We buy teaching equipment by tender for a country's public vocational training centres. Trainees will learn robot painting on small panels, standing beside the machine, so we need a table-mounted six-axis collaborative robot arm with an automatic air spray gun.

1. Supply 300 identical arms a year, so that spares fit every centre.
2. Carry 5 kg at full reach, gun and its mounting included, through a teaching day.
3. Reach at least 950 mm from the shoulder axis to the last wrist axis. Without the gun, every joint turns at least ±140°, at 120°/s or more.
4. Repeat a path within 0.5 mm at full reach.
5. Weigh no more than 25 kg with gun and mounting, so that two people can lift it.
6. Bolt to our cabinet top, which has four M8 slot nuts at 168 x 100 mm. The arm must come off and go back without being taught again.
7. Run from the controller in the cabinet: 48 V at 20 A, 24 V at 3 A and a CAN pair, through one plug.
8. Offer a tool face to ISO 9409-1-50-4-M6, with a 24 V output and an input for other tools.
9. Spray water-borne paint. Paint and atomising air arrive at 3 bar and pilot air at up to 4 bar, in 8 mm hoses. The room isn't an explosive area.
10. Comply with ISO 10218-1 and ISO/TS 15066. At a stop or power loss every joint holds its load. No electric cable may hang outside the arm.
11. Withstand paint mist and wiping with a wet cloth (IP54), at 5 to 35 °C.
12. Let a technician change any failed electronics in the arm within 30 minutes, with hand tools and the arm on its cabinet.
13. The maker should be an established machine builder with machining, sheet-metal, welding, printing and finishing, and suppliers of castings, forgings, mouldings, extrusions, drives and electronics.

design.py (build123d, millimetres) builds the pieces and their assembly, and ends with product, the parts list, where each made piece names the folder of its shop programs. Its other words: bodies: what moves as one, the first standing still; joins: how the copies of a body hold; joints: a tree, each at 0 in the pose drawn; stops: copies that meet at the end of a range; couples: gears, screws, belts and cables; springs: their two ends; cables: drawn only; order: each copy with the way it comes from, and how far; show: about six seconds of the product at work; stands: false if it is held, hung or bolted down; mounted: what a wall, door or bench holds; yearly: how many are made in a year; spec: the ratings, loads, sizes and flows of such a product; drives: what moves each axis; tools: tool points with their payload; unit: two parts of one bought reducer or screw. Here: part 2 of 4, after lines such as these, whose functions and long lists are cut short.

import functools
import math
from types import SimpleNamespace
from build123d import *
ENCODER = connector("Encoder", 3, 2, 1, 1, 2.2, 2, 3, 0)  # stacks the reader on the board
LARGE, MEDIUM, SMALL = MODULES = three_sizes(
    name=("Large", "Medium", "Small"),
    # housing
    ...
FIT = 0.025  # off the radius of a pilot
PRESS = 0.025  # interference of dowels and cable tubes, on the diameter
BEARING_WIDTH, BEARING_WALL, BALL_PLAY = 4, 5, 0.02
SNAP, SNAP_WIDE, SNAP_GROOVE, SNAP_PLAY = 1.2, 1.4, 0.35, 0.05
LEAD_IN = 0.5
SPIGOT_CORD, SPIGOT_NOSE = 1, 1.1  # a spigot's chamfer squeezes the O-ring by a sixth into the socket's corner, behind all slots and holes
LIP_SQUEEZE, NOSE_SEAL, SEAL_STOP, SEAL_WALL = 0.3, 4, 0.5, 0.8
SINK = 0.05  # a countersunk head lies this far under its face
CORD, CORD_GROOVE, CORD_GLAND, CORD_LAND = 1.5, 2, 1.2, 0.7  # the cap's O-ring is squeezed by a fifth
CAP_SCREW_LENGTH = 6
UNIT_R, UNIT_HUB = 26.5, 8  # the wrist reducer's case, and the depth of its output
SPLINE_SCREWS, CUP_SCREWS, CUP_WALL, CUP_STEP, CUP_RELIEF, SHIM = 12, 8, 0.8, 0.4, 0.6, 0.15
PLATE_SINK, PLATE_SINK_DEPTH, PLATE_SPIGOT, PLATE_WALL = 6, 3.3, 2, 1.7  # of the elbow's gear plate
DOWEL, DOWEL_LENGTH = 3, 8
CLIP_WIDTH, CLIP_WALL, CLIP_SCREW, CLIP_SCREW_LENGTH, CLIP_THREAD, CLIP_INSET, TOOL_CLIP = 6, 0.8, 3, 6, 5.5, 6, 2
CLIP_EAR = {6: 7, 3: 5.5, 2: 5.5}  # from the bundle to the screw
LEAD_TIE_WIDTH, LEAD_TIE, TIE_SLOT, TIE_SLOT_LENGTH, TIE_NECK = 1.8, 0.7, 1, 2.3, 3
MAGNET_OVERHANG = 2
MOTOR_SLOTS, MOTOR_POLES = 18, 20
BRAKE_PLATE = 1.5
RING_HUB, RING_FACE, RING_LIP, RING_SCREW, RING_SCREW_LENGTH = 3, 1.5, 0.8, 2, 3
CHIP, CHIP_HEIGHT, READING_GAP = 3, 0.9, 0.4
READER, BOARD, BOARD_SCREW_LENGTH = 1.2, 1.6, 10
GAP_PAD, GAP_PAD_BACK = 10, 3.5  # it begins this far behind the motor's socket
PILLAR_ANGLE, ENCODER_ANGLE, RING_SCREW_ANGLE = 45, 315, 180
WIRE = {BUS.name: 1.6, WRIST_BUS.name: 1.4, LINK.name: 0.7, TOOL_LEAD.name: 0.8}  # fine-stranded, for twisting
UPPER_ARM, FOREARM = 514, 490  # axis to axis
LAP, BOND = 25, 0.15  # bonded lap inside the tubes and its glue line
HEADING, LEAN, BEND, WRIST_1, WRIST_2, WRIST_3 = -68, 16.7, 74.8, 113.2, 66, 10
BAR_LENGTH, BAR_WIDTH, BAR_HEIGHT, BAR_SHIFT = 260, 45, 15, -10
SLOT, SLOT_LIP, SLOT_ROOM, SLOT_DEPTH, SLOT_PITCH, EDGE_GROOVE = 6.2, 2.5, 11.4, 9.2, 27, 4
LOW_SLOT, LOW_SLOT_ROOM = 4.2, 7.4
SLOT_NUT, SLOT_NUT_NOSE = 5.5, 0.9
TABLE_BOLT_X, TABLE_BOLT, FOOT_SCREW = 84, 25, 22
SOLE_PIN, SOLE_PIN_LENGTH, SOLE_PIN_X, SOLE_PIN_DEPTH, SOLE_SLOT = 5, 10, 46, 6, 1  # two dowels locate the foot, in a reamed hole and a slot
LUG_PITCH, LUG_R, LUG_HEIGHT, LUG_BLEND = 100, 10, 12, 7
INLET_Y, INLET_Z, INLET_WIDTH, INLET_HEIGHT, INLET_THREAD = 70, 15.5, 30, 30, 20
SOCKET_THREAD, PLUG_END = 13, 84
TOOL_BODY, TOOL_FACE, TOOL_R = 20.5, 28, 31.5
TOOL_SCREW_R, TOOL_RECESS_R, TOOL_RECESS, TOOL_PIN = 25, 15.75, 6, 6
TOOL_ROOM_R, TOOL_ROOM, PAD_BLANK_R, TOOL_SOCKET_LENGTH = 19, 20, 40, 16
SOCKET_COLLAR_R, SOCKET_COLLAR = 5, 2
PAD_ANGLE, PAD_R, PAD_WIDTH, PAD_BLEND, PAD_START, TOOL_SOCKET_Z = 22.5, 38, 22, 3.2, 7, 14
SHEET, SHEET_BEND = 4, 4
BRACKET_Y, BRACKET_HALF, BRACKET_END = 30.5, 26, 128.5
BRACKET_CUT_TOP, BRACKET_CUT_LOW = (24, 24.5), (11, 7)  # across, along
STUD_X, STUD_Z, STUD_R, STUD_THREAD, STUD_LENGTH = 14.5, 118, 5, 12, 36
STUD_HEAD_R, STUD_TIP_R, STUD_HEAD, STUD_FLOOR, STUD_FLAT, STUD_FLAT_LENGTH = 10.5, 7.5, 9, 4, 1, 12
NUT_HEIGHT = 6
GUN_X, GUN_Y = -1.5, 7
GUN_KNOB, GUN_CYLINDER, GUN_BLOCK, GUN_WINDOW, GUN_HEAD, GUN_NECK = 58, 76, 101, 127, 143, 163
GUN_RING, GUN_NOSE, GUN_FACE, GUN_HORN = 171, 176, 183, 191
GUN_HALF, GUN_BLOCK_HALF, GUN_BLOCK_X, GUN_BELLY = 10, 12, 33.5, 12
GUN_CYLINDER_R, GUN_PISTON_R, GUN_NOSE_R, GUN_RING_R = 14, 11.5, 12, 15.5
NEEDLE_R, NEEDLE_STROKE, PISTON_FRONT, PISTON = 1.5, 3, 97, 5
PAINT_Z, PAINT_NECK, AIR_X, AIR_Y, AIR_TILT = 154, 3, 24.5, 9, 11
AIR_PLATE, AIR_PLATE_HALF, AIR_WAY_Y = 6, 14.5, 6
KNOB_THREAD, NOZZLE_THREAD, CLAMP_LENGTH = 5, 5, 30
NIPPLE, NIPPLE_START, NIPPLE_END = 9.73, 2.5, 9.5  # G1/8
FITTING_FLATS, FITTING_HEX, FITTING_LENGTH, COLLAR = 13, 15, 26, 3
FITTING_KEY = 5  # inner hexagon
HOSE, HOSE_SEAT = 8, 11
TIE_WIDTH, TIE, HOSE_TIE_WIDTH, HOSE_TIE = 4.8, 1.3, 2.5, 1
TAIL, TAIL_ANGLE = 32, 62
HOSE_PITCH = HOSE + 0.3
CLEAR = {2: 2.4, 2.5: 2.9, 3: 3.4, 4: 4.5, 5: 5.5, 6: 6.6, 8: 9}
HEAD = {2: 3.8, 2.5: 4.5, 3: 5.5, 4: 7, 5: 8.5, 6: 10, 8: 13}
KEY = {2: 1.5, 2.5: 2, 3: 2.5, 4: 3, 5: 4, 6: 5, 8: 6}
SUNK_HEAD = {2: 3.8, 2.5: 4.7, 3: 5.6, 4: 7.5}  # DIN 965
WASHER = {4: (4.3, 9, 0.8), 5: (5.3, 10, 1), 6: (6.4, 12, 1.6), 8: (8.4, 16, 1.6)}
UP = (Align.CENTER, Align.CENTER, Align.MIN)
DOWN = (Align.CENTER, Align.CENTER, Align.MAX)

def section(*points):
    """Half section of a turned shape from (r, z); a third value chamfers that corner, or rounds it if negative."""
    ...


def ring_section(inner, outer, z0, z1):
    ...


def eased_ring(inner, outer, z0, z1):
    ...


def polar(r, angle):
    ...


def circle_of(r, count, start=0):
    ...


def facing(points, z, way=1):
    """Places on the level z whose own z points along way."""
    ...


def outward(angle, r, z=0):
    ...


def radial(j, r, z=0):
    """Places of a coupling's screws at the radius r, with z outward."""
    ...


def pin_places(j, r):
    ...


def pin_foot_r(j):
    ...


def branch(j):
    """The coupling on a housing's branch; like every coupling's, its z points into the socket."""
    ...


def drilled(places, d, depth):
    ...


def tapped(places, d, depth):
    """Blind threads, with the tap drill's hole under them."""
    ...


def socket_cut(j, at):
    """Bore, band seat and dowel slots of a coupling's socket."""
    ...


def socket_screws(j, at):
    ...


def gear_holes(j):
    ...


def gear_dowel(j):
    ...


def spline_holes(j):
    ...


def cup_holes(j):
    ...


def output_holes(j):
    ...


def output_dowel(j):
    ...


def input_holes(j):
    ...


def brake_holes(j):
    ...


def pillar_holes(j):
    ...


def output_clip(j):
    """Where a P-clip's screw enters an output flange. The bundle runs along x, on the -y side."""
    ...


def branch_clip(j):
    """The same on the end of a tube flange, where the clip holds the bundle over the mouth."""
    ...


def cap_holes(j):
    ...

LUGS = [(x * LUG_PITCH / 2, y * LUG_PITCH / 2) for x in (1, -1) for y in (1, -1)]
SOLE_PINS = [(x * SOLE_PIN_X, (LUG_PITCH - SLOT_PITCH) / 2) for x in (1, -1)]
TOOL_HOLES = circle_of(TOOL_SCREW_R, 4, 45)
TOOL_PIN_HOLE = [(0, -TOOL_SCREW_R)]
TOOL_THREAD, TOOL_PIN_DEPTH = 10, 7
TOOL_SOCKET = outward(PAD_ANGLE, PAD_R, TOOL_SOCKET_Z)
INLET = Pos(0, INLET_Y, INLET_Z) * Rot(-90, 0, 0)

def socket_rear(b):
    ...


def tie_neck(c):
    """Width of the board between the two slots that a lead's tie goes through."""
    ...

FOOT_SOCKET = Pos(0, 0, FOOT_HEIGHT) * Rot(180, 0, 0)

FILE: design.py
def bar_profile():
    """Corners of the slotted profile, anticlockwise: two small T-slots below, a larger one above, a groove in each edge."""
    low_slot = [(LOW_SLOT / 2, 0), (LOW_SLOT / 2, SLOT_LIP), (LOW_SLOT_ROOM / 2, SLOT_LIP), (LOW_SLOT_ROOM / 2, SLOT_DEPTH)]
    tee_slot = [(SLOT / 2, 0), (SLOT / 2, SLOT_LIP), (SLOT_ROOM / 2, SLOT_LIP), (SLOT_ROOM / 2, SLOT_DEPTH - 2), (SLOT_ROOM / 2 - 2, SLOT_DEPTH)]

    def slot(side, middle, face, way):
        return [(middle + way * u, face + way * v) for u, v in [(-u, v) for u, v in side] + side[::-1]]

    def edge(way):
        return [(way * (BAR_WIDTH / 2 - u), BAR_HEIGHT / 2 + way * v) for u, v in [(0, -BAR_HEIGHT / 2), (0, -3), (EDGE_GROOVE, -3), (EDGE_GROOVE, 3), (0, 3), (0, BAR_HEIGHT / 2)]]

    return slot(low_slot, -SLOT_PITCH / 2, 0, 1) + slot(low_slot, SLOT_PITCH / 2, 0, 1) + edge(1) + slot(tee_slot, 0, BAR_HEIGHT, -1) + edge(-1)


TABLE_HOLES = [(-TABLE_BOLT_X, 0), (TABLE_BOLT_X, 0)]
BAR_PINS = [(x - BAR_SHIFT, y - LUG_PITCH / 2) for x, y in SOLE_PINS]


def make_mounting_bar():
    with BuildPart() as part:
        with BuildSketch(Plane.YZ):
            Polygon(*bar_profile(), align=None)
        extrude(amount=BAR_LENGTH / 2, both=True)
        drilled(facing(TABLE_HOLES, BAR_HEIGHT), CLEAR[8], BAR_HEIGHT)
    return part.part


def make_locating_bar():  # the far bar holds both of the foot's dowels, and stays on the table when the arm comes off
    with BuildPart() as part:
        add(make_mounting_bar())
        drilled(facing(BAR_PINS, BAR_HEIGHT), SOLE_PIN - PRESS, BAR_HEIGHT - SLOT_DEPTH)
    return part.part


# ---------------------------------------------------------------- tool flange, bracket and stud
def tool_flange_section():
    j = SMALL
    return section((0, TOOL_ROOM), (TOOL_ROOM_R, TOOL_ROOM), (TOOL_ROOM_R, j.half + 4), (j.socket_r - 4, j.half), (j.socket_r, j.half), (j.socket_r, -j.half, LEAD_IN),
                   (j.groove_r, -j.half), (j.groove_r, j.half), (j.r, j.half, 0.7), (j.r, PAD_START), (PAD_BLANK_R, PAD_START), (PAD_BLANK_R, TOOL_BODY),
                   (TOOL_R, TOOL_BODY), (TOOL_R, TOOL_FACE, LEAD_IN), (TOOL_RECESS_R, TOOL_FACE, LEAD_IN), (TOOL_RECESS_R, TOOL_FACE - TOOL_RECESS), (0, TOOL_FACE - TOOL_RECESS))


def pad_outline():
    with BuildSketch() as outline:
        Circle(SMALL.r)
        with PolarLocations(PAD_R - 5, 1, PAD_ANGLE):
            RectangleRounded(10, PAD_WIDTH, 1)
        fillet([v for v in outline.vertices() if abs(math.hypot(v.X, v.Y) - SMALL.r) < 0.01 and abs(v.Y) > 1], PAD_BLEND)
    return outline.sketch


def make_tool_flange():
    j = SMALL
    with BuildPart() as part:
        revolve(tool_flange_section(), Axis.Z)
        with BuildSketch(Plane.XY.offset(PAD_START)):  # all but the socket's pad is milled away
            Circle(PAD_BLANK_R + 1)
            add(pad_outline(), mode=Mode.SUBTRACT)
        extrude(amount=TOOL_BODY, mode=Mode.SUBTRACT)
        add(socket_cut(j, Location()), mode=Mode.SUBTRACT)
        socket_screws(j, Location())
        tapped(facing(TOOL_HOLES, TOOL_FACE), 6, TOOL_THREAD)
        drilled(facing(TOOL_PIN_HOLE, TOOL_FACE), TOOL_PIN, TOOL_PIN_DEPTH)
        drilled([TOOL_SOCKET], 8, PAD_R - TOOL_ROOM_R + 1)
        drilled([TOOL_SOCKET], 2 * SOCKET_COLLAR_R + 0.2, SOCKET_COLLAR)
    return part.part


BEND_Y, BEND_Z = BRACKET_Y - SHEET - SHEET_BEND, TOOL_FACE + SHEET + SHEET_BEND  # the bend's axis
NOTCH, NOTCH_END = TOOL_HOLES[0], BEND_Z + 2.5  # the lower near screw's slot runs through the bend


def make_gun_bracket():
    inner = BRACKET_Y - SHEET
    with BuildPart() as part:
        with BuildSketch(Plane.YZ) as bent:
            Polygon((-TOOL_R, TOOL_FACE), (BRACKET_Y, TOOL_FACE), (BRACKET_Y, BRACKET_END), (inner, BRACKET_END), (inner, TOOL_FACE + SHEET), (-TOOL_R, TOOL_FACE + SHEET), align=None)
            fillet(bent.vertices().sort_by_distance((BRACKET_Y, TOOL_FACE))[0], SHEET_BEND + SHEET)
            fillet(bent.vertices().sort_by_distance((inner, TOOL_FACE + SHEET))[0], SHEET_BEND)
        extrude(amount=BRACKET_HALF, both=True)
        with BuildSketch():  # the far end follows the flange
            Circle(TOOL_R)
            Rectangle(2 * TOOL_R, 2 * TOOL_R, align=(Align.CENTER, Align.MIN))
        extrude(amount=BRACKET_END, mode=Mode.INTERSECT)
        with BuildSketch(Plane.XZ):  # the two cut corners
            for side, (across, along) in ((-1, BRACKET_CUT_TOP), (1, BRACKET_CUT_LOW)):
                with BuildLine():
                    Polyline((side * BRACKET_HALF, BRACKET_END), (side * (BRACKET_HALF - across), BRACKET_END), (side * BRACKET_HALF, BRACKET_END - along), close=True)
                make_face()
        extrude(amount=BRACKET_Y, both=True, mode=Mode.SUBTRACT)
        drilled(facing(TOOL_HOLES, TOOL_FACE + SHEET), CLEAR[6], SHEET)
        drilled(facing(TOOL_PIN_HOLE, TOOL_FACE + SHEET), TOOL_PIN - PRESS, SHEET)
        with Locations((*NOTCH, TOOL_FACE)):
            Box(CLEAR[6], BRACKET_Y, NOTCH_END - TOOL_FACE, align=(Align.CENTER, Align.MIN, Align.MIN), mode=Mode.SUBTRACT)
        drilled([STUD], STUD_THREAD + 0.4, SHEET)
    return part.part


STUD = Pos(STUD_X, BRACKET_Y, STUD_Z) * Rot(-90, 0, 0)
STUD_THREAD_END = SHEET + NUT_HEIGHT + 0.3
STUD_FLAT_Z = GUN_Y - BRACKET_Y


def gun_stud_section():
    return section((0, STUD_FLOOR), (STUD_R, STUD_FLOOR), (STUD_R, STUD_HEAD, 0.3), (STUD_TIP_R, STUD_HEAD), (STUD_HEAD_R, 2), (STUD_HEAD_R, 0), (STUD_THREAD / 2 - 0.8, 0), (STUD_THREAD / 2 - 0.8, -2),
                   (STUD_THREAD / 2, -2), (STUD_THREAD / 2, -STUD_THREAD_END, 0.6), (STUD_R - FIT, -STUD_THREAD_END), (STUD_R - FIT, -STUD_LENGTH, 0.8), (0, -STUD_LENGTH))


def make_gun_stud():
    with BuildPart() as part:
        revolve(gun_stud_section(), Axis.Z)
        with Locations((0, 0, STUD_FLAT_Z)), PolarLocations(STUD_R - STUD_FLAT, 2):  # flats for an 8 mm spanner and the gun's clamp screw
            Box(2, 2 * STUD_R, STUD_FLAT_LENGTH, align=(Align.MIN, Align.CENTER, Align.CENTER), mode=Mode.SUBTRACT)
    return part.part


# ---------------------------------------------------------------- bought units of a joint
def turned(half_section):
    with BuildPart() as part:
        revolve(half_section, Axis.Z)
    return part.part


def make_circular_spline(j):  # the fine teeth are drawn as smooth faces
    with BuildPart() as part:
        revolve(section((j.cup_r + 0.4, j.gear_seat), (j.gear_flange_r, j.gear_seat, 0.4), (j.gear_flange_r, j.gear_top, 0.4), (j.cup_r + 0.4, j.gear_top)), Axis.Z)
        drilled(facing(spline_holes(j), j.gear_top), CLEAR[j.spline_screw], j.gear_flange)
    return part.part


def make_flexspline(j):
    face = j.boss_end + j.boss
    floor, inner = face - CUP_STEP, j.cup_r - CUP_WALL
    with BuildPart() as part:
        revolve(section((j.boss_bore_r, face, 0.3), (j.boss_r, face), (j.boss_r, floor), (j.cup_r, floor, -3), (j.cup_r, j.gear_seat), (inner, j.gear_seat),
                        (inner, floor - CUP_WALL, CUP_WALL - 3), (j.boss_r, floor - CUP_WALL), (j.boss_r, j.boss_end), (j.boss_bore_r, j.boss_end)), Axis.Z)
        drilled(facing(cup_holes(j), face), CLEAR[j.cup_screw], j.boss)
    return part.part


def make_wave_generator(j):  # the rigid kind, whose bored plug is screwed straight to the motor shaft
    outer, web = j.cup_r - 1.2, j.gear_seat + 0.3 * j.gear_flange
    with BuildPart() as part:
        revolve(section((j.gear_bore_r, web), (0.8 * outer, web), (0.8 * outer, j.gear_top), (outer, j.gear_top, LEAD_IN), (outer, j.gear_seat), (j.input_r, j.gear_seat),
                        (j.input_r, j.input_end, 0.3), (j.gear_bore_r, j.input_end)), Axis.Z)
        drilled(facing(input_holes(j), j.input_end, -1), j.input_screw, INPUT_THREAD)
    return part.part


def make_friction_shim(j):
    with BuildPart() as part:
        revolve(ring_section(j.boss_bore_r + 0.2, j.boss_r, j.hub_floor - SHIM, j.hub_floor), Axis.Z)
        drilled(facing(cup_holes(j), j.hub_floor), CLEAR[j.cup_screw], SHIM)
    return part.part


def make_roller_ring(j, seat_r, way):
    """A ring of the output bearing, from its seat toward the rollers."""
    return turned(section((seat_r, j.roller_end, LEAD_IN), (seat_r + 2.8 * way, j.roller_end), (seat_r + 2.8 * way, j.roller_end + 0.5), (seat_r + 3.85 * way, j.roller_end + 0.5),
                          (seat_r + 3.85 * way, j.hub_end - 0.5), (seat_r + 2.8 * way, j.hub_end - 0.5), (seat_r + 2.8 * way, j.hub_end), (seat_r, j.hub_end, LEAD_IN)))


def make_reducer_housing(j):  # open toward the motor, and ordered with dowel holes
    with BuildPart() as part:
        revolve(section((j.cup_r + 0.4, j.front), (UNIT_R, j.front, 0.8), (UNIT_R, j.gear_top), (j.gear_flange_r, j.gear_top), (j.gear_flange_r, j.gear_seat), (j.plate_r, j.gear_seat),
                        (j.plate_r, j.gear_end, LEAD_IN), (j.cup_r + 0.4, j.gear_end)), Axis.Z)
        drilled(facing(gear_holes(j), j.gear_top), CLEAR[j.gear_screw], j.gear_flange)
        drilled(facing(gear_dowel(j), j.gear_top), DOWEL + 2 * FIT, j.gear_flange)
    return part.part


def make_reducer_output(j):  # the bearing's inner ring with the cup
    inner = j.cup_r - CUP_WALL
    with BuildPart() as part:
        revolve(section((j.tube_seat_r, j.output, 0.3), (j.output_r, j.output, LEAD_IN), (j.cup_r, j.gear_seat), (inner, j.gear_seat), (inner, j.hub_floor), (j.tube_seat_r, j.hub_floor)), Axis.Z)
        drilled(facing(output_holes(j), j.output), j.output_screw, output_thread(j))
        drilled(facing(output_dowel(j), j.output), DOWEL + 2 * FIT, DOWEL_LENGTH / 2 + 0.5)
    return part.part


def output_thread(j):
    return j.output_screw_length - j.output_grip + 1.5


INPUT_THREAD = 5.5


def make_reducer_input(j):  # the wave generator with its hub
    with BuildPart() as part:
        revolve(section((j.gear_bore_r, j.gear_top), (j.cup_r - 1.2, j.gear_top), (j.cup_r - 1.2, j.gear_seat), (j.input_r, j.gear_seat), (j.input_r, j.input_end, 0.3), (j.gear_bore_r, j.input_end)), Axis.Z)
        drilled(facing(input_holes(j), j.input_end, -1), j.input_screw, INPUT_THREAD)
    return part.part


def make_stator(j):
    with BuildPart() as part:
        revolve(section((j.motor_gap_r, j.stack_end), (j.motor_r, j.stack_end, 0.3), (j.motor_r, j.stack_front, 0.3), (j.motor_gap_r, j.stack_front)), Axis.Z)
        with Locations((0, 0, j.stack_end)), PolarLocations(j.motor_gap_r, MOTOR_SLOTS):
            Box(2.4, 1.2, j.motor_stack, align=UP, mode=Mode.SUBTRACT)  # slot mouths
    return part.part


def make_windings(j):
    inner, outer, tall = j.motor_gap_r + 1.3, j.motor_r - j.motor_rim - 0.8, j.motor_winding
    with BuildPart() as part:
        for z, way in ((j.stack_front, 1), (j.stack_end, -1)):
            revolve(section((inner, z), (outer, z), (outer, z + way * tall, 1), (inner, z + way * tall, 1)), Axis.Z)
            with Locations((0, 0, z + way * tall)), PolarLocations((inner + outer) / 2, MOTOR_SLOTS, 180 / MOTOR_SLOTS):
                Box(outer - inner + 2, 0.8, 1.5 * tall, mode=Mode.SUBTRACT)  # between the coils
    return part.part


def make_rotor(j):
    outer = j.motor_gap_r - 0.6
    with BuildPart() as part:
        revolve(eased_ring(j.motor_bore_r, outer, j.rotor_end, j.stack_front + MAGNET_OVERHANG), Axis.Z)
        with Locations((0, 0, j.rotor_end)), PolarLocations(outer, MOTOR_POLES):
            Box(outer - j.motor_bore_r, 0.5, j.motor_stack + 2 * MAGNET_OVERHANG, align=UP, mode=Mode.SUBTRACT)  # between the magnets
    return part.part


def ball_track(bore_r, outer_r, play, mode):
    with Locations((0, 0, BEARING_WIDTH / 2)):
        Torus((bore_r + outer_r) / 2, (outer_r - bore_r) / 4 + play, mode=mode)


def make_inner_ring(bore_r, outer_r):  # its balls are drawn as one bead
    with BuildPart() as part:
        revolve(eased_ring(bore_r, (bore_r + outer_r) / 2 - 0.15, 0, BEARING_WIDTH), Axis.Z)
        ball_track(bore_r, outer_r, 0, Mode.ADD)
    return part.part


def make_outer_ring(bore_r, outer_r):
    split = (bore_r + outer_r) / 2 + 0.15
    with BuildPart() as part:
        revolve(section((split, 0), (outer_r, 0, 0.2), (outer_r, BEARING_WIDTH, 0.2), (split, BEARING_WIDTH)), Axis.Z)
        ball_track(bore_r, outer_r, BALL_PLAY, Mode.SUBTRACT)
    return part.part


def make_snap_ring(j):
    bore = j.journal_r - SNAP_GROOVE
    with BuildPart() as part:
        revolve(ring_section(bore, bore + SNAP_WIDE, -SNAP, 0), Axis.Z, 335)
    return part.part


def make_shaft_seal(shaft_r, seat_r, width):  # open toward the grease; its lip is drawn into the shaft that it presses on
    deep, outer = seat_r - shaft_r, seat_r + 0.04
    return turned(section((shaft_r + 0.3 * deep, 0), (outer, 0, 0.2), (outer, width, 0.2), (seat_r - 0.3 * deep, width), (seat_r - 0.3 * deep, 0.8), (shaft_r + 0.55 * deep, 0.8),
                          (shaft_r + 0.5, width - 0.6), (shaft_r - LIP_SQUEEZE / 2, width - 1)))


def make_brake(j):
    """Coil body, armature and end plate on three sleeves; the disc runs between the two plates."""
    bore, armature = j.bearing_r - 1.2, j.brake_end + 2 * BRAKE_PLATE + 0.3
    with BuildPart() as part:
        revolve(ring_section(bore, j.brake_r, armature + BRAKE_PLATE + 0.3, j.wall_end), Axis.Z)
        revolve(ring_section(j.journal_r + 1, j.brake_r, armature, armature + BRAKE_PLATE), Axis.Z)
        revolve(ring_section(j.journal_r + 1, j.brake_r, j.brake_end, j.brake_end + BRAKE_PLATE), Axis.Z)
        with Locations(*facing(brake_holes(j), j.brake_end)):
            Cylinder(HEAD[j.brake_screw] / 2, j.brake_length, align=UP)
        drilled(facing(brake_holes(j), j.wall_end), CLEAR[j.brake_screw], j.brake_length)
    return part.part


def make_brake_disc(j):
    with BuildPart() as part:
        with BuildSketch(Plane.XY.offset(j.brake_end + BRAKE_PLATE + 0.15)):
            Circle(j.journal_r + FIT)
            Rectangle(3 * j.journal_r, j.flats + 2 * FIT, mode=Mode.INTERSECT)
        hole = extrude(amount=BRAKE_PLATE, mode=Mode.PRIVATE)
        revolve(ring_section(0, j.brake_screw_r - HEAD[j.brake_screw] / 2 - 0.6, j.brake_end + BRAKE_PLATE + 0.15, j.brake_end + 2 * BRAKE_PLATE + 0.15), Axis.Z)
        add(hole, mode=Mode.SUBTRACT)
    return part.part


def motor_ring_screw(j):
    return outward(RING_SCREW_ANGLE, j.flats / 2 + RING_SCREW_LENGTH, -RING_HUB / 2)


def output_ring_screw(j):
    return outward(0, j.ring_hub_r, RING_HUB / 2)


def motor_ring_thread(j):
    return outward(RING_SCREW_ANGLE, j.encoder_hub_r, -RING_HUB / 2), RING_SCREW, j.encoder_hub_r - j.flats / 2


def make_motor_ring(j):  # z = 0 on the face that bears on the shaft's shoulder
    face = -RING_HUB - RING_FACE
    with BuildPart() as part:
        revolve(section((j.flats / 2, 0, 0.3), (j.encoder_hub_r, 0), (j.encoder_hub_r, -RING_HUB), (j.encoder_r, -RING_HUB), (j.encoder_r, face), (j.encoder_split_r, face),
                        (j.encoder_split_r, -RING_HUB), (j.flats / 2, -RING_HUB)), Axis.Z)
        place, d, depth = motor_ring_thread(j)
        drilled([place], d, depth + 0.5)
    return part.part


def make_output_ring(j):  # z = 0 on the lip that bears on the tube's end and shields the wires from it
    outer, front = j.encoder_split_r - 0.5, RING_HUB + RING_FACE - 0.5
    with BuildPart() as part:
        revolve(section((j.tube_bore_r, -RING_LIP, -0.5), (j.ring_hub_r, -RING_LIP), (j.ring_hub_r, RING_HUB), (outer, RING_HUB), (outer, front), (j.tube_r, front, 0.3), (j.tube_r, 0), (j.tube_bore_r, 0)), Axis.Z)
        drilled([output_ring_screw(j)], RING_SCREW, RING_SCREW_LENGTH + 0.5)
    return part.part


def make_encoder_reader(j):
    back = j.reader_front - READER
    with BuildPart() as part:
        with BuildSketch(Plane.XY.offset(back)):
            Circle(j.encoder_r + 1)
            with PolarLocations(j.pillar_r / 2, 4, PILLAR_ANGLE):
                SlotCenterToCenter(j.pillar_r, j.pillar_flats + 1)
            Circle(j.ring_hub_r + 0.5, mode=Mode.SUBTRACT)
        extrude(amount=READER)
        with Locations((j.encoder_split_r + j.track / 2, 0, j.reader_front), (0, j.encoder_split_r - 0.5 - j.track / 2, j.reader_front)):
            Box(CHIP, CHIP, CHIP_HEIGHT, align=UP)  # a sensor chip faces each track
        with Locations(*facing(pillar_holes(j), back)):
            Cylinder(j.pillar_flats / 2, ENCODER.mated, align=DOWN)  # soldered spacers
        drilled(facing(pillar_holes(j), j.reader_front), j.pillar + 0.2, READER + ENCODER.mated)
    return part.part


def make_grommet(j):
    neck = j.tube_r + 0.1  # tight in its hole
    return turned(section((j.tube_bore_r, -3), (neck, -3, 0.3), (neck, 0), (j.tube_r + 1.5, 0), (j.tube_r + 1.5, 0.8), (j.tube_bore_r, 0.8, -0.6)))


def make_dust_seal(j):  # its lip is drawn into the hub that it presses on
    outer, lip, width = j.seal_r + 0.04, j.hub_r - LIP_SQUEEZE, j.seal_width - 0.5
    return turned(section((outer, 0, 0.3), (outer, width), (j.hub_r + 1.5, width), (lip, 1.5), (lip + 0.7, 1), (j.hub_r + 2, width - 1), (outer - 1.2, width - 1), (outer - 1.2, 0)))


def make_cap_ring(j):
    with BuildPart() as part:
        Torus((j.cap_ring + CORD) / 2, CORD / 2)
    return part.part


def make_coupling_ring(j):
    with BuildPart() as part:
        Torus(j.socket_r - SPIGOT_CORD / 2, SPIGOT_CORD / 2)
    return part.part


def make_gap_pad(j):  # drawn into the cap that squeezes it
    with BuildPart() as part:
        Box(*j.gap_pad, GAP_PAD, align=(Align.MAX, Align.CENTER, Align.MAX))
    return part.part


def stud_length(j):
    return j.pillar + 1


def pillar_thread(j):
    return j.pillar + 3


def make_pillar(j):
    with BuildPart() as part:
        with BuildSketch():
            RegularPolygon(j.pillar_flats / 2, 6, major_radius=False, rotation=30)
        extrude(amount=j.pillar_length)
        Cylinder(j.pillar / 2, stud_length(j), align=DOWN)
        drilled(facing([(0, 0)], j.pillar_length), j.pillar, pillar_thread(j))
    return part.part


# ---------------------------------------------------------------- fasteners
def key_socket(top, across, depth):
    with BuildSketch(Plane.XY.offset(top)) as hexagon:
        RegularPolygon(across / 2, 6, major_radius=False)
    extrude(hexagon.sketch, -depth, mode=Mode.SUBTRACT)


def make_cap_screw(d, length):  # ISO 4762
    with BuildPart() as part:
        revolve(section((0, -length), (d / 2, -length, 0.12 * d), (d / 2, 0), (HEAD[d] / 2, 0), (HEAD[d] / 2, d, 0.08 * d), (0, d)), Axis.Z)
        key_socket(d, KEY[d], 0.55 * d)
    return part.part


def make_countersunk_screw(d, length):  # DIN 965; the six-lobe recess is drawn as a hexagon
    head = SUNK_HEAD[d] / 2
    with BuildPart() as part:
        revolve(section((0, -length), (d / 2, -length, 0.1 * d), (d / 2, d / 2 - head), (head, 0), (0, 0)), Axis.Z)
        key_socket(0, 0.7 * d, 0.4 * d)
    return part.part


def make_button_screw(d, length):  # ISO 7380
    with BuildPart() as part:
        revolve(section((0, -length), (d / 2, -length, 0.12 * d), (d / 2, 0), (0.95 * d, 0), (0.95 * d, 0.55 * d, -0.45 * d), (0, 0.55 * d)), Axis.Z)
        key_socket(0.55 * d, 2 * d / 3, 0.35 * d)
    return part.part


def clip_middle(d):
    """The middle of a P-clip's loop, from the foot of its screw."""
    return Pos(0, -CLIP_EAR[d], CLIP_WALL + d / 2)


def make_clip(d):
    _, y, z = clip_middle(d).position
    with BuildPart() as part:
        with BuildSketch(Plane.YZ):
            with Locations((y, 0)):
                Rectangle(CLIP_WIDTH / 2 - y, 2 * CLIP_WALL, align=(Align.MIN, Align.MIN))
            with Locations((y, z)):
                Circle(z)
                Circle(d / 2, mode=Mode.SUBTRACT)
        extrude(amount=CLIP_WIDTH / 2, both=True)
        drilled([Pos(0, 0, 2 * CLIP_WALL)], CLIP_SCREW + 0.2, 2 * CLIP_WALL)
    return part.part


def make_lead_tie(c):
    """Drawn tight round a lead, which lies along x on z = 0, and the board under it."""
    wide, high = tie_neck(c) + TIE_SLOT - LEAD_TIE, c.rows * WIRE[c.name] - 0.1
    with BuildPart() as part:
        with BuildSketch(Plane.YZ), Locations((0, (high - BOARD) / 2)):
            RectangleRounded(wide + 2 * LEAD_TIE, high + BOARD + 2 * LEAD_TIE, LEAD_TIE)
            Rectangle(wide, high + BOARD, mode=Mode.SUBTRACT)
        extrude(amount=LEAD_TIE_WIDTH / 2, both=True)
        with Locations((0, 0, high + 0.3)):
            Box(3.2, 3.2, 2.4, align=UP)
        with Locations((0, 0, high + LEAD_TIE)):  # the way of the strap past its pawl
            Box(LEAD_TIE_WIDTH + 0.2, 2, 2.4, align=UP, mode=Mode.SUBTRACT)
    return part.part


def make_set_screw(d, length):  # ISO 4026
    with BuildPart() as part:
        revolve(section((0, -length), (d / 2, -length, 0.12 * d), (d / 2, 0), (0, 0)), Axis.Z)
        key_socket(0, d / 2, 0.4 * d)
    return part.part


def make_nut(d, flats, height):
    with BuildPart() as part:
        with BuildSketch():
            RegularPolygon(flats / 2, 6, major_radius=False)
        extrude(amount=height)
        revolve(section((d / 2, 0), (0.6 * flats, 0, 0.09 * flats), (0.6 * flats, height, 0.09 * flats), (d / 2, height)), Axis.Z, mode=Mode.INTERSECT)
    return part.part


def make_washer(d):  # ISO 7089
    bore, outside, thick = WASHER[d]
    return turned(ring_section(bore / 2, outside / 2, 0, thick))


def make_dowel(d, length):  # ISO 2338
    return turned(section((0, 0), (d / 2, 0, 0.1 * d), (d / 2, length, 0.1 * d), (0, length)))


def make_slot_nut():
    with BuildPart() as part:
        with BuildSketch(Plane.YZ):
            side = [(3.5, -SLOT_NUT), (5.3, 1.8 - SLOT_NUT), (5.3, 0), (2.95, 0), (2.95, SLOT_NUT_NOSE)]
            Polygon(*side, *[(-y, z) for y, z in side[::-1]], align=None)
        extrude(amount=8.5, both=True)
        drilled(facing([(0, 0)], SLOT_NUT_NOSE), 6, SLOT_NUT + SLOT_NUT_NOSE)
    return part.part


# ---------------------------------------------------------------- connectors
def make_base_socket():
    return turned(section((0, -SOCKET_THREAD), (INLET_THREAD / 2, -SOCKET_THREAD, 0.8), (INLET_THREAD / 2, 0), (13, 0), (13, 3), (9.5, 3), (9.5, 15), (7.5, 15), (7.5, 4), (0, 4)))


def make_base_plug():
    with BuildPart() as part:
        revolve(section((0, 15), (9.5, 15), (9.5, 4), (13.5, 4, 1), (13.5, 24, 1), (11.5, 24), (11.5, 50, 1), (10, 50), (10, 54), (11, 54), (11, 68, 1), (8.5, 68), (8.5, PLUG_END, 2), (0, PLUG_END)), Axis.Z)
        with Locations((0, 0, 7)), PolarLocations(13.8, 12):
            Cylinder(1.2, 14, align=UP, mode=Mode.SUBTRACT)  # grip of the coupling nut
    return part.part


def make_tool_socket():
    with BuildPart() as part:
        revolve(section((0, -TOOL_SOCKET_LENGTH), (4, -TOOL_SOCKET_LENGTH, 0.5), (4, -SOCKET_COLLAR), (SOCKET_COLLAR_R, -SOCKET_COLLAR), (SOCKET_COLLAR_R, 0), (3.2, 0), (3.2, -6), (0, -6)), Axis.Z)
        Box(2 * SOCKET_COLLAR_R, 1.2, 1, align=DOWN, mode=Mode.SUBTRACT)  # for the key that tightens it
        drilled(facing(circle_of(1.75, 4, 45), -6), 1, 4)
    return part.part


HEADER_WALL = 0.5

def plug_nose(c, play):
    """The outline that enters a socket; one corner is cut off as a key."""
    with BuildSketch(Plane.XY.offset(c.floor)) as nose:
        Rectangle(c.deep - 2 * HEADER_WALL - play, c.wide - 2 * HEADER_WALL - play)
        chamfer(nose.vertices().sort_by_distance((-c.deep, c.wide))[0], 0.6)
    return nose.sketch


def make_socket(c):  # z is the way out of it, and its latch lies toward +x
    with BuildPart() as part:
        Box(c.deep, c.wide, c.high, align=UP)
        extrude(plug_nose(c, 0), c.high, mode=Mode.SUBTRACT)
        if c.latch:
            with BuildSketch(Plane.XZ):
                Polygon((c.deep / 2, c.high - 2.5), (c.deep / 2 + c.latch + 0.1, c.high - 2.5), (c.deep / 2, c.high - 0.5), align=None)
            extrude(amount=1, both=True)
    return part.part


def make_plug(c):
    with BuildPart() as part:
        extrude(plug_nose(c, 0.1 if c.latch else -0.04), c.high - c.floor)
        with Locations((0, 0, c.high)):
            Box(c.deep, c.wide, c.mated - c.high, align=UP)
        if c.latch:
            side, arm, back, hook = c.deep / 2, c.deep / 2 + 1.6 * c.latch, c.deep / 2 + 3 * c.latch, c.high - 2.55
            with BuildSketch(Plane.XZ):
                Polygon((side, c.mated), (side, c.mated - 1.5), (arm, c.mated - 1.5), (arm, hook), (side + 0.1, hook), (side + 0.1, hook - 0.5), (arm, hook - 1.8),
                        (back, hook - 1.8), (back, c.mated), align=None)
            extrude(amount=1.5, both=True)
    return part.part


def contacts(c):
    return [((row - (c.rows - 1) / 2) * c.pitch, (k - (c.across - 1) / 2) * c.pitch) for row in range(c.rows) for k in range(c.across)]


def berth_frame(j, b, along):
    return Rot(0, 0, b.heading) * Pos(along, b.offset, j.board_top)


def port(j, b):
    """The socket of a berth lies on the board, with its latch toward the cap."""
    return berth_frame(j, b, socket_rear(b)) * Pos(0, 0, -b.plug.deep / 2) * Rot(0, 90, 0)


def encoder_port(j):
    return Rot(0, 0, ENCODER_ANGLE) * Pos(j.encoder_split_r, 0, j.board_front)


# ---------------------------------------------------------------- spray gun and hose fittings
PAINT_PORT = Pos(GUN_BELLY + PAINT_NECK, 0, PAINT_Z) * Rot(0, 90, 0)
AIR_PORTS = [Pos(AIR_X, y, GUN_BLOCK) * Rot(0, 180 - AIR_TILT, 0) for y in (-AIR_Y, AIR_Y)]  # atomising air, pilot air
CLAMP_X = STUD_X - GUN_X + STUD_R - STUD_FLAT
SPRING_SEAT = GUN_CYLINDER - 4


def passage(*points, d=3):
    for a, b in zip(points, points[1:]):
        with Locations(Plane(a, z_dir=Vector(b) - Vector(a))):
            Cylinder(d / 2, (Vector(b) - Vector(a)).length + d / 3, align=UP, mode=Mode.SUBTRACT)


def make_gun_body():
    with BuildPart() as part:
        with BuildSketch(Plane.XZ) as side:  # head, bridge over the packing, rear block
            Polygon((GUN_BELLY, GUN_NECK), (-9, GUN_NECK), (-18, GUN_WINDOW), (-18, GUN_BLOCK), (GUN_BELLY, GUN_BLOCK), (GUN_BELLY, GUN_WINDOW), (-6.5, GUN_WINDOW),
                    (-6.5, GUN_HEAD), (GUN_BELLY, GUN_HEAD), align=None)
        extrude(amount=GUN_HALF, both=True)
        fillet(part.faces().filter_by(Axis.Y).edges(), 2)
        with BuildSketch(Plane.XY.offset(GUN_BLOCK)):
            with Locations(((GUN_BLOCK_X + 7) / 2, 0)):
                RectangleRounded(GUN_BLOCK_X - 7, 2 * GUN_BLOCK_HALF, 3)
        extrude(amount=GUN_WINDOW - GUN_BLOCK - 1)
        with BuildSketch(Plane.XY.offset(GUN_BLOCK)):  # the air ports stand far enough apart for their fittings to turn
            with Locations((AIR_X, 0)):
                RectangleRounded(2 * (GUN_BLOCK_X - AIR_X), 2 * AIR_PLATE_HALF, 4)
        extrude(amount=AIR_PLATE)
        revolve(section((0, GUN_CYLINDER), (GUN_CYLINDER_R, GUN_CYLINDER), (GUN_CYLINDER_R, GUN_BLOCK + 2, 1), (0, GUN_BLOCK + 2)), Axis.Z)
        revolve(section((0, GUN_NECK - 3), (9, GUN_NECK - 3), (GUN_NOSE_R, GUN_NECK + 2), (GUN_NOSE_R, GUN_NOSE), (0, GUN_NOSE)), Axis.Z)
        for inlet in (PAINT_PORT, *AIR_PORTS):
            with Locations(inlet * Pos(0, 0, NIPPLE_END)):
                Cylinder(NIPPLE / 2, NIPPLE_END + PAINT_NECK + 1, align=DOWN)
            drilled([inlet * Pos(0, 0, NIPPLE_END)], 4, NIPPLE_END + 6)
        # piston chamber, needle guide, paint chamber and the air passages
        revolve(section((0, GUN_CYLINDER), (GUN_PISTON_R, GUN_CYLINDER), (GUN_PISTON_R, PISTON_FRONT + 2), (NEEDLE_R + 0.05, PISTON_FRONT + 2), (NEEDLE_R + 0.05, GUN_HEAD + 4),
                        (3.2, GUN_HEAD + 4), (3.2, GUN_NOSE - NOZZLE_THREAD - 1), (4, GUN_NOSE - NOZZLE_THREAD - 1), (4, GUN_NOSE), (0, GUN_NOSE)), Axis.Z, mode=Mode.SUBTRACT)
        passage((GUN_BELLY, 0, PAINT_Z), (1.5, 0, PAINT_Z), d=4)
        passage((AIR_X, -AIR_Y, GUN_BLOCK + 5), (AIR_X - 5, -AIR_WAY_Y, GUN_BLOCK + 5), (-13, -AIR_WAY_Y, GUN_BLOCK + 5), (-13, -5, GUN_WINDOW), (-10, -4, GUN_HEAD), (-5.8, -4, GUN_NECK), (-7, -4, GUN_NOSE))
        passage((AIR_X, AIR_Y, GUN_BLOCK + 5), (AIR_X - 5, AIR_WAY_Y, GUN_BLOCK + 5), (6, AIR_WAY_Y, GUN_BLOCK + 5), (6, AIR_WAY_Y, PISTON_FRONT + 1))
        drilled([Pos(STUD_X - GUN_X, GUN_BLOCK_HALF, STUD_Z) * Rot(-90, 0, 0)], 2 * STUD_R, 2 * GUN_BLOCK_HALF)
        drilled([Pos(GUN_BLOCK_X, 0, STUD_Z) * Rot(0, 90, 0)], 6, GUN_BLOCK_X - CLAMP_X + 1)
        drilled([Pos(GUN_BLOCK_X, 0, GUN_BLOCK + 5.5) * Rot(0, 90, 0)], 5, 3)  # sunk plug of the cross drilling
    return part.part


def make_gun_packing():
    with BuildPart() as part:
        with BuildSketch(Plane.XY.offset(GUN_WINDOW)) as block:
            with Locations((1.5, 0)):
                Rectangle(15, 18)
            chamfer(block.vertices(), 2)
            Circle(NEEDLE_R + 0.05, mode=Mode.SUBTRACT)
        extrude(amount=GUN_HEAD - GUN_WINDOW)
    return part.part


def make_gun_nozzle():  # 1.3 mm orifice
    return turned(section((3, GUN_NOSE - NOZZLE_THREAD), (4, GUN_NOSE - NOZZLE_THREAD), (4, GUN_NOSE), (5.5, GUN_NOSE), (5.5, GUN_NOSE + 2), (1.3, GUN_FACE - 1), (1.3, GUN_FACE),
                          (0.65, GUN_FACE), (0.65, GUN_FACE - 2), (3, GUN_NOSE + 1)))


def make_gun_air_cap():
    with BuildPart() as part:
        revolve(section((10.5, GUN_NOSE), (13.8, GUN_NOSE), (13.8, GUN_NOSE + 2), (13, GUN_NOSE + 2), (13, GUN_FACE - 1.5), (8, GUN_FACE), (1.8, GUN_FACE), (1.8, GUN_FACE - 0.8), (10.5, GUN_FACE - 3)), Axis.Z)
        for side in (1, -1):  # horns
            with BuildSketch(Plane.XZ) as horn:
                Polygon(*[(side * x, z) for x, z in [(6, GUN_FACE - 0.5), (12.5, GUN_FACE - 2), (12.5, GUN_HORN), (10, GUN_HORN)]][::side], align=None)
            extrude(amount=2.5, both=True)
            passage((side * 10, 0, GUN_FACE - 4), (side * 10.8, 0, GUN_HORN - 3.5), (side * 7, 0, GUN_HORN - 2), d=1.4)
    return part.part


def make_gun_ring():
    with BuildPart() as part:
        revolve(section((GUN_NOSE_R, GUN_RING), (GUN_RING_R, GUN_RING, 0.6), (GUN_RING_R, GUN_FACE - 3, 0.6), (13, GUN_FACE - 3), (13, GUN_NOSE + 2),
                        (13.8, GUN_NOSE + 2), (13.8, GUN_NOSE - 0.3), (GUN_NOSE_R, GUN_NOSE - 0.3)), Axis.Z)
        with Locations((0, 0, GUN_RING)), PolarLocations(GUN_RING_R + 1.2, 12):
            Cylinder(2, 10, align=UP, mode=Mode.SUBTRACT)  # finger grooves
    return part.part


def make_gun_needle():  # with its piston
    seat = GUN_FACE - 2
    return turned(section((0, PISTON_FRONT - PISTON - 8), (3, PISTON_FRONT - PISTON - 8), (3, PISTON_FRONT - PISTON), (GUN_PISTON_R - 0.05, PISTON_FRONT - PISTON), (GUN_PISTON_R - 0.05, PISTON_FRONT),
                          (NEEDLE_R, PISTON_FRONT), (NEEDLE_R, seat - 3.4), (0.65, seat), (0.25, seat + 1.6), (0, seat + 1.6)))


def make_gun_knob():  # holds the spring and stops the needle
    stop = PISTON_FRONT - PISTON - 8 - NEEDLE_STROKE
    with BuildPart() as part:
        revolve(section((0, GUN_KNOB), (8, GUN_KNOB, 1), (8, GUN_KNOB + 9), (GUN_CYLINDER_R, GUN_KNOB + 9, 1), (GUN_CYLINDER_R, GUN_CYLINDER), (GUN_PISTON_R, GUN_CYLINDER),
                        (GUN_PISTON_R, GUN_CYLINDER + KNOB_THREAD), (7, GUN_CYLINDER + KNOB_THREAD), (7, SPRING_SEAT),
                        (3, SPRING_SEAT), (3, stop), (0, stop)), Axis.Z)
        drilled(facing([(9.2, 0)], GUN_CYLINDER + KNOB_THREAD), 1.5, 10 + KNOB_THREAD)  # vent
    return part.part


def make_gun_spring():
    return turned(ring_section(4.6, 6, 0, PISTON_FRONT - PISTON - SPRING_SEAT))


def make_fitting():
    with BuildPart() as part:
        with BuildSketch():
            RegularPolygon(FITTING_FLATS / 2, 6, major_radius=False)
        extrude(amount=FITTING_HEX)
        Cylinder(6, FITTING_LENGTH, align=UP)
        revolve(section((0, 0), (NIPPLE / 2, 0), (NIPPLE / 2, NIPPLE_END - NIPPLE_START), (2.5, NIPPLE_END - NIPPLE_START), (2.5, HOSE_SEAT), (HOSE / 2 + 0.1, HOSE_SEAT), (HOSE / 2 + 0.1, FITTING_LENGTH - 4),
                        (5.4, FITTING_LENGTH - 4), (5.4, FITTING_LENGTH - 3), (5, FITTING_LENGTH - 3), (5, FITTING_LENGTH), (0, FITTING_LENGTH)), Axis.Z, mode=Mode.SUBTRACT)
        key_socket(HOSE_SEAT, FITTING_KEY + 0.1, HOSE_SEAT - NIPPLE_END + NIPPLE_START)
    return part.part


def make_fitting_collar():
    top = FITTING_LENGTH + COLLAR
    return turned(section((HOSE / 2 + 0.1, FITTING_LENGTH - 4), (5.4, FITTING_LENGTH - 4), (5.4, FITTING_LENGTH - 3), (5, FITTING_LENGTH - 3), (5, FITTING_LENGTH + 1),
                          (6.7, FITTING_LENGTH + 1), (6.7, top, 0.4), (HOSE / 2 + 0.1, top)))


def hose_step(r):
    """Angle between two hoses that lie side by side on a tube of radius r."""
    return round(math.degrees(HOSE_PITCH / (r + HOSE / 2)), 1)


def make_cable_tie(r, head_angle):
    """Drawn round a tube and the three hoses, which lie about +x; ties are drawn with their tails cut off"""
    step, lift = hose_step(r), math.degrees(math.acos((r - HOSE / 2) / (r + HOSE / 2)))
    with BuildPart() as part:
        for out, mode in ((TIE, Mode.ADD), (0, Mode.SUBTRACT)):
            small = HOSE / 2 + 0.2 + out
            corner = Vector(*polar(r + HOSE / 2, step))
            a, b, c, d = Vector(*polar(r + HOSE / 2 + small, step)), corner + Vector(*polar(small, step + lift / 2)), corner + Vector(*polar(small, step + lift)), Vector(*polar(r + out, step + lift))
            low = lambda p: Vector(p.X, -p.Y)
            with BuildSketch():
                with BuildLine():
                    ThreePointArc(low(a), (r + HOSE / 2 + small, 0), a)
                    ThreePointArc(a, b, c)
                    Line(c, d)
                    ThreePointArc(d, (-r - out, 0), low(d))
                    Line(low(d), low(c))
                    ThreePointArc(low(c), low(b), low(a))
                make_face()
            extrude(amount=TIE_WIDTH / 2, both=True, mode=mode)
        with PolarLocations(r + 0.5, 1, head_angle):
            Box(5.6, 8, 7.9, align=(Align.MIN, Align.CENTER, Align.CENTER))
    return part.part


def make_hose_tie(tail=0):
    """Drawn tight round the three hoses alone, which lie along y. The one by the foot has its head at the bundle's edge, and its tail left on."""
    inner, outward_from = HOSE / 2 - 0.2, (Align.MIN, Align.CENTER, Align.CENTER)
    head = Pos(0, HOSE_PITCH) * Rot(0, 0, TAIL_ANGLE) if tail else Location()
    with BuildPart() as part:
        with BuildSketch():
            SlotCenterToCenter(2 * HOSE_PITCH, 2 * (inner + HOSE_TIE), rotation=90)
            SlotCenterToCenter(2 * HOSE_PITCH, 2 * inner, rotation=90, mode=Mode.SUBTRACT)
        extrude(amount=HOSE_TIE_WIDTH / 2, both=True)
        with Locations(head * Pos(inner + 0.5, 0)):
            Box(3.6, 4.5, 4.5, align=outward_from)
            if tail:
                Box(tail, HOSE_TIE, HOSE_TIE_WIDTH, align=outward_from)
    return part.part


# ---------------------------------------------------------------- the chain of axes
def onto(j, angle):
    """From a wrist joint's output to the housing whose branch sits on it."""
    return Rot(0, 0, angle) * branch(j).inverse()


TABLE = Pos(0, 0, TABLE_BOLT - WASHER[8][2] - BAR_HEIGHT)  # the cabinet's top; the bolts reach into its slot nuts
FOOT = TABLE * Pos(0, 0, BAR_HEIGHT)
BASE = FOOT * FOOT_SOCKET * Rot(0, 0, -HEADING)
SHOULDER = BASE * branch(LARGE) * Rot(0, 0, 180 - LEAN)
UPPER_LOW = SHOULDER * branch(LARGE)
ELBOW = SHOULDER * Pos(UPPER_ARM, 0, MEDIUM.branch_z - LARGE.branch_z) * Rot(0, 0, 180)
UPPER_TOP = ELBOW * branch(MEDIUM)
ELBOW_OUT = ELBOW * Rot(0, 0, 180 - BEND)
ELBOW_PIECE = ELBOW_OUT * Rot(180, 0, 0)
FORE_LOW = ELBOW_PIECE * branch(MEDIUM)
WRIST1 = ELBOW_PIECE * Pos(FOREARM, 0, SMALL.branch_z - MEDIUM.branch_z) * Rot(0, 0, 180)
FORE_TOP = WRIST1 * branch(SMALL)
WRIST2 = WRIST1 * onto(SMALL, WRIST_1)
WRIST3 = WRIST2 * onto(SMALL, WRIST_2)
TOOL = WRIST3 * Rot(0, 0, WRIST_3)
GUN = TOOL * Pos(GUN_X, GUN_Y, 0)


def point(frame, x=0, y=0, z=0):
    return [round(v, 3) for v in (frame * Pos(x, y, z)).position]


def way(frame, x=0, y=0, z=1):
    return [round(v, 6) for v in ((frame * Pos(x, y, z)).position - frame.position).normalized()]


def shift(frame, length):
    return [round(length * v, 4) for v in way(frame)]


# ---------------------------------------------------------------- where each copy goes
PLACES, BODIES, JOINS, SCREWS = {}, {}, [], {}


def fit(piece, body, *places):
    """Gives the piece a copy at each place, on that body, and returns their names."""
    first = len(PLACES.setdefault(piece, [])) + 1
    PLACES[piece] += places
    names = [f"{piece}-{first + k}" for k in range(len(places))]
    BODIES.setdefault(body, []).extend(names)
    return names


def join(how, first, *others):
    JOINS.extend([a, b, how] for other in others for a in first for b in other)


def step(copies, frame, travel, **more):
    """The copies come in along the frame's z; from the other side if travel is negative."""
    return {"put": copies, "from": way(frame, z=math.copysign(1, travel)), "travel": abs(travel), **more}


def group(name, *steps):
    return {"group": name, "steps": list(steps)}


def screws(d, length, body, frame, places, sunk=False):
    piece = f"{'Countersunk screw' if sunk else 'Screw'} M{d}x{length}"
    SCREWS[piece] = (d, length, sunk)
    return fit(piece, body, *[frame * p * Pos(0, 0, -SINK if sunk else 0) for p in places])


def coupling(j, body, frame):
    """Steps that screw a spigot into its socket and stretch the band over the heads."""
    # The band is a closed ring that waits on the barrel and is rolled into its seat
    places = radial(j, j.groove_r)
    heads = screws(j.radial_screw, j.radial_length, body, frame, places, sunk=True)
    return [step([head], frame * p, j.radial_length + 2) for head, p in zip(heads, places)] + [{"put": fit(f"{j.name} band", body, frame), "in_place": "opened"}]


def sealed(j, body, frame):
    """The step that lays a greased O-ring into a socket's corner."""
    return step(fit(f"{j.name} coupling O-ring", body, frame * Pos(0, 0, j.half - SPIGOT_CORD / 2)), frame, -15)


def clipped(d, body, place):
    """Steps that screw a P-clip down over a lead."""
    return [step(fit(f"P-clip {d} mm", body, place), place, 10), step(fit("Clip screw", body, place * Pos(0, 0, 2 * CLIP_WALL)), place, 10)]


def pinned(j, body, frame, spigot_copy):
    """Steps that press a coupling's two dowels into its spigot."""
    places = [frame * p for p in pin_places(j, pin_foot_r(j))]
    pins = fit(f"Dowel pin {j.pin}x{j.pin_length}", body, *places)
    join("press", pins, spigot_copy)
    return [step([pin], p, j.pin_length + 2) for pin, p in zip(pins, places)]


def closed(name, j, body, frame):
    """Steps that fit a cap."""
    cap_copy, cord = fit(f"{j.name} cap", body, frame), fit(f"{j.name} cap O-ring", body, frame * Pos(0, 0, j.rear + CORD_LAND + CORD_GROOVE / 2))
    return [group(f"{name} cap", {"put": cap_copy}, {"put": cord, "in_place": "opened"}), step([f"@{name} cap"], frame, -20),
            step(screws(j.cap_screw, CAP_SCREW_LENGTH, body, frame, facing(cap_holes(j), -j.length, -1), sunk=True), frame, -10)]


def shared(j):
    """Large and medium joints have the same motor bearings, input seals, encoder rings, grommet and pillars."""
    return "Small" if j is SMALL else "Large"


def built_in_gear(name, j, at, body, out, out_body, tube):
    """A component set's cup, the bench work on its output, and the steps that put gear and output bearing into the housing."""
    hub, cup = fit(f"{j.name} output hub", out_body, out), fit(f"{j.name} flexspline", out_body, out)
    rollers = fit(f"{j.name} output bearing inner ring", out_body, out) + fit(f"{j.name} output bearing outer ring", body, at)
    join("press", tube, hub)
    bench = group(f"{name} output", {"put": hub}, step(tube, at, j.length), step(fit(f"{j.name} friction shim", out_body, out), at, -j.length), step(cup, at, -j.length),
                  step(fit(f"{j.name} cup ring", out_body, out), at, -j.length),
                  step(screws(j.cup_screw, j.cup_screw_length, out_body, out, facing(cup_holes(j), j.boss_end - j.cup_ring, -1)), at, -j.length), step(rollers, at, 25))
    steps = [step(fit(f"{j.name} circular spline", body, at), at, 60), step(screws(j.spline_screw, j.spline_screw_length, body, at, facing(spline_holes(j), j.gear_top)), at, 60)]
    if j.gear_plate:
        steps = [step(screws(j.gear_screw, j.gear_screw_length, body, at, facing(gear_holes(j), j.gear_seat - PLATE_SINK_DEPTH)), at, 60), *steps, step(fit("Bearing spacer", body, at), at, 30)]
    return cup, bench, [*steps, step([f"@{name} output"], at, j.length), step(fit(f"{j.name} lock ring", body, at), at, 15)]


def output_fastening(j, body, out):
    """Steps that screw an output flange on."""
    d, seats = j.output_screw, facing(output_holes(j), j.output + j.output_grip)
    washers = [step(fit(f"Hardened washer M{d}", body, *[out * seat for seat in seats]), out, 20)] if j.built_in else []
    return washers + [step(screws(d, j.output_screw_length, body, out * Pos(0, 0, WASHER[d][2] if washers else 0), seats), out, 20)]


def joint(name, j, at, body, out, out_body, last=False):
    """One joint module: at and body are its housing's, out and out_body its output's. The last one ends the bus and feeds the tool."""
    size, common, rotor_body = j.name, shared(j), f"{name} rotor"
    shell, holder, shaft = fit(f"{size} housing", body, at), fit(f"{size} motor carrier", body, at), fit(f"{size} motor shaft", rotor_body, at)
    stator, windings, rotor = fit(f"{size} stator", body, at), fit(f"{size} stator windings", body, at), fit(f"{size} rotor", rotor_body, at)
    inner, outer = (fit(f"{common} bearing {ring} ring", on, at * Pos(0, 0, j.bearing_end)) for ring, on in (("inner", rotor_body), ("outer", body)))
    steady_inner, steady_outer = (fit(f"{common} steady bearing {ring} ring", on, at * Pos(0, 0, j.steady_end)) for ring, on in (("inner", out_body), ("outer", rotor_body)))
    brake, disc = fit(f"{size} brake", body, at), fit(f"{size} brake disc", rotor_body, at)
    flange, tube = fit(f"{size} output flange", out_body, out), fit(f"{size} cable tube", out_body, out)
    grommet, seal = fit(f"{common} grommet", out_body, out * Pos(0, 0, j.spigot_end - 1)), fit(f"{size} dust seal", body, at * Pos(0, 0, j.seal_end))
    plate, snap_ring = fit("Gear plate" if j.gear_plate else f"{size} seal plate", body, at), fit(f"{common} snap ring", rotor_body, at * Pos(0, 0, j.bearing_end))
    nose_seal, tube_seal = fit(f"{common} shaft seal", body, at * Pos(0, 0, j.nose_seal_end)), fit(f"{common} tube seal", rotor_body, at * Pos(0, 0, j.tube_seal_end))
    seat_pin = fit("Dowel pin 3x8", body, at * Pos(*gear_dowel(j)[0], j.ledge - j.dowel_seat + 0.5))
    output_pin = fit("Dowel pin 3x8", out_body, out * Pos(*output_dowel(j)[0], j.output - DOWEL_LENGTH / 2))
    rings = []  # each slides onto its shoulder and is held by a set screw, so that the joint comes apart again
    for ring, on, frame, screw in (("motor", rotor_body, at * Pos(0, 0, j.encoder_front), motor_ring_screw(j)), ("output", out_body, at * Pos(0, 0, j.tube_end), output_ring_screw(j))):
        rings += [step(fit(f"{common} {ring} encoder ring", on, frame), at, -10), step(fit("Ring screw", on, frame * screw), frame * screw, 10)]
    board, reader = fit(f"{size} drive board", body, at * Pos(0, 0, j.board_front) * Rot(180, 0, 0)), fit(f"{size} encoder reader", body, at)
    stack_socket, stack_plug = (fit(f"Encoder {half}", body, at * encoder_port(j)) for half in ("socket", "plug"))
    ports = {use: at * port(j, b) for use, b in j.berths.items()}
    headers, ties, last_steps = [], [], []
    for use, b in j.berths.items():
        header = fit(f"{b.plug.name} socket", body, ports[use])
        headers += header
        if use != ("tube" if last else "tool"):
            plug = fit("Bus terminator" if last and use == "tube link" else f"{b.plug.name} plug", body, ports[use])
            join("snap" if b.plug.latch else "press", plug, header)  # a plug without a latch holds by its contacts' friction
            last_steps.append({"put": plug, "path": [shift(ports[use], b.plug.high - b.plug.floor + 0.5), shift(at, -25)]})
        if b.tie and last == (use == "tool"):
            ties += fit(f"{b.plug.name} tie", body, at * berth_frame(j, b, -b.tie) * Rot(180, 0, 0))
    last_steps += [{"put": [tie], "in_place": "tied"} for tie in ties]
    if j.gap_pad:
        motor = j.berths["motor"]
        pad = fit(f"{size} gap pad", body, at * berth_frame(j, motor, socket_rear(motor) - GAP_PAD_BACK))
        join("glue", pad, board)  # by its own tack
        last_steps.append(step(pad, at, -20))
    join("solder", headers + stack_socket, board)
    join("solder", stack_plug, reader)
    join("press", stack_plug, stack_socket)
    join("glue", stator, holder)
    join("glue", shaft, rotor)
    join("tie", ties, board)
    join("press", shaft, inner, steady_outer, tube_seal)
    join("press", plate, nose_seal)
    join("press", flange, grommet, output_pin)
    join("press", shell, seat_pin)
    if not j.gear_plate:
        join("glue", plate, holder)
    if j.built_in:  # the output goes in last, so its encoder ring's screw is reached through the branch
        gear_input = fit(f"{size} wave generator", rotor_body, at)
        output, bench, gear_steps = built_in_gear(name, j, at, body, out, out_body, tube)
        join("press", gear_steps[-1]["put"], seal)
        unit_steps, gear_steps = [], gear_steps + rings[2:]
    else:  # the unit comes with its wave generator apart: the tube is pressed in over a sleeve that stands in the open cup, and the unit then goes onto the finished motor
        output, gear_input = fit(f"{size} reducer output", out_body, out), fit(f"{size} reducer input", rotor_body, at)
        join("press", tube, output)
        join("press", shell, seal)
        bench = group(f"{name} output", {"put": output + fit(f"{size} reducer housing", body, at)}, step(tube, at, j.length))
        unit_steps, gear_steps = [step([f"@{name} output"], at, j.length), *rings[2:]], [step(screws(j.gear_screw, j.gear_screw_length, body, at, facing(gear_holes(j), j.gear_top)), at, 60)]
    steps = [
        group(f"{name} plate", {"put": plate}, step(nose_seal, at, -15)),
        group(f"{name} shaft", {"put": shaft}, step(rotor, at, -60), step(tube_seal, at, 25), step(steady_inner + steady_outer, at, 20), step([f"@{name} plate"], at, 20)),
        group(f"{name} stator", {"put": holder}, step(stator + windings, at, 70)),  # its two plugs go ahead of it, through the carrier's slots
        bench,
        group(f"{name} cartridge", {"put": gear_input}, step([f"@{name} shaft"], at, -20),
              step(screws(j.input_screw, j.input_screw_length, rotor_body, at, facing(input_holes(j), j.rotor_end, -1)), at, -60),
              step([f"@{name} stator"], at, -90), step(inner + outer, at, -35), {"put": snap_ring, "in_place": "opened"}, step(brake + disc, at, -30),
              step(screws(j.brake_screw, j.brake_screw_length, body, at, facing(brake_holes(j), j.brake_end, -1)), at, -30), *rings[:2], *unit_steps,
              step(fit(f"{common} pillar", body, *[at * p for p in facing(pillar_holes(j), j.wall_end, -1)]), at, -30)),
        group(f"{name} flange", {"put": flange}, step(output_pin, at, -15), step(grommet, at, 10), *pinned(j, out_body, out, flange)),
        group(f"{name} reader", {"put": reader}, step(stack_plug, at, -10)),
        group(f"{name} board", {"put": board}, step(headers, at, -10), step(stack_socket, at, 10), step([f"@{name} reader"], at, 20)),
        group(f"{name} joint", {"put": shell}, step(seat_pin, at, 60), step([f"@{name} cartridge"], at, j.length), *gear_steps,
              step(seal, at, 15), step([f"@{name} flange"], at, 20), *output_fastening(j, out_body, out),
              *clipped(TOOL_CLIP if last else j.output_clip, out_body, out * output_clip(j)), step([f"@{name} board"], at, -35),
              step(screws(j.pillar, BOARD_SCREW_LENGTH, body, at, facing(pillar_holes(j), j.board_top, -1)), at, -25), sealed(j, body, at * branch(j))),
    ]
    return SimpleNamespace(name=name, j=j, at=at, body=body, out=out, out_body=out_body, rotor_body=rotor_body, steps=steps, unit=[f"@{name} joint"],
                           motor=stator + rotor, gearing=gear_input + output, ports=ports, last_steps=last_steps)


def anchored(axis):
    """Steps that clip the lead to the tube flange in a joint's branch, so that the long run doesn't hang on its plug."""
    return clipped(axis.j.branch_clip, axis.body, axis.at * branch(axis.j) * branch_clip(axis.j))


def tube_link(body, tube, neck, *ends):
    """ends: module, frame and piece of the lower flange, then of the upper."""
    pipe, steps = fit(tube, body, ends[0][1] * Pos(0, 0, -neck) * Rot(180, 0, 0)), []
    for j, frame, piece in ends:
        flange = fit(piece, body, frame)
        join("glue", pipe, flange)  # epoxy, cured in a jig that clocks the two flanges by their dowel holes
        steps += [step(flange, frame, LAP + 10), *pinned(j, body, frame, flange)]
    return [{"put": pipe}, *steps]


bars = fit("Locating bar", "foot", TABLE * Pos(BAR_SHIFT, LUG_PITCH / 2, 0)) + fit("Mounting bar", "foot", TABLE * Pos(BAR_SHIFT, -LUG_PITCH / 2, 0))
sole_pins = fit(f"Dowel pin {SOLE_PIN}x{SOLE_PIN_LENGTH}", "foot", *[FOOT * p for p in facing(SOLE_PINS, -SOLE_PIN_LENGTH / 2)])
join("press", sole_pins, bars[:1])
table_places = [FOOT * Pos(BAR_SHIFT + x, y * LUG_PITCH / 2, 0) for x, _ in TABLE_HOLES for y in (1, -1)]
table_washers, table_bolts = fit("Washer M8", "foot", *table_places), screws(8, TABLE_BOLT, "foot", Pos(0, 0, WASHER[8][2]), table_places)
slot_nuts = fit("Slot nut", "foot", *[FOOT * p for p in facing(LUGS, -SLOT_LIP)])
base_socket, base_plug = fit("Base socket", "foot", FOOT * INLET), fit("Base plug", "foot", FOOT * INLET)
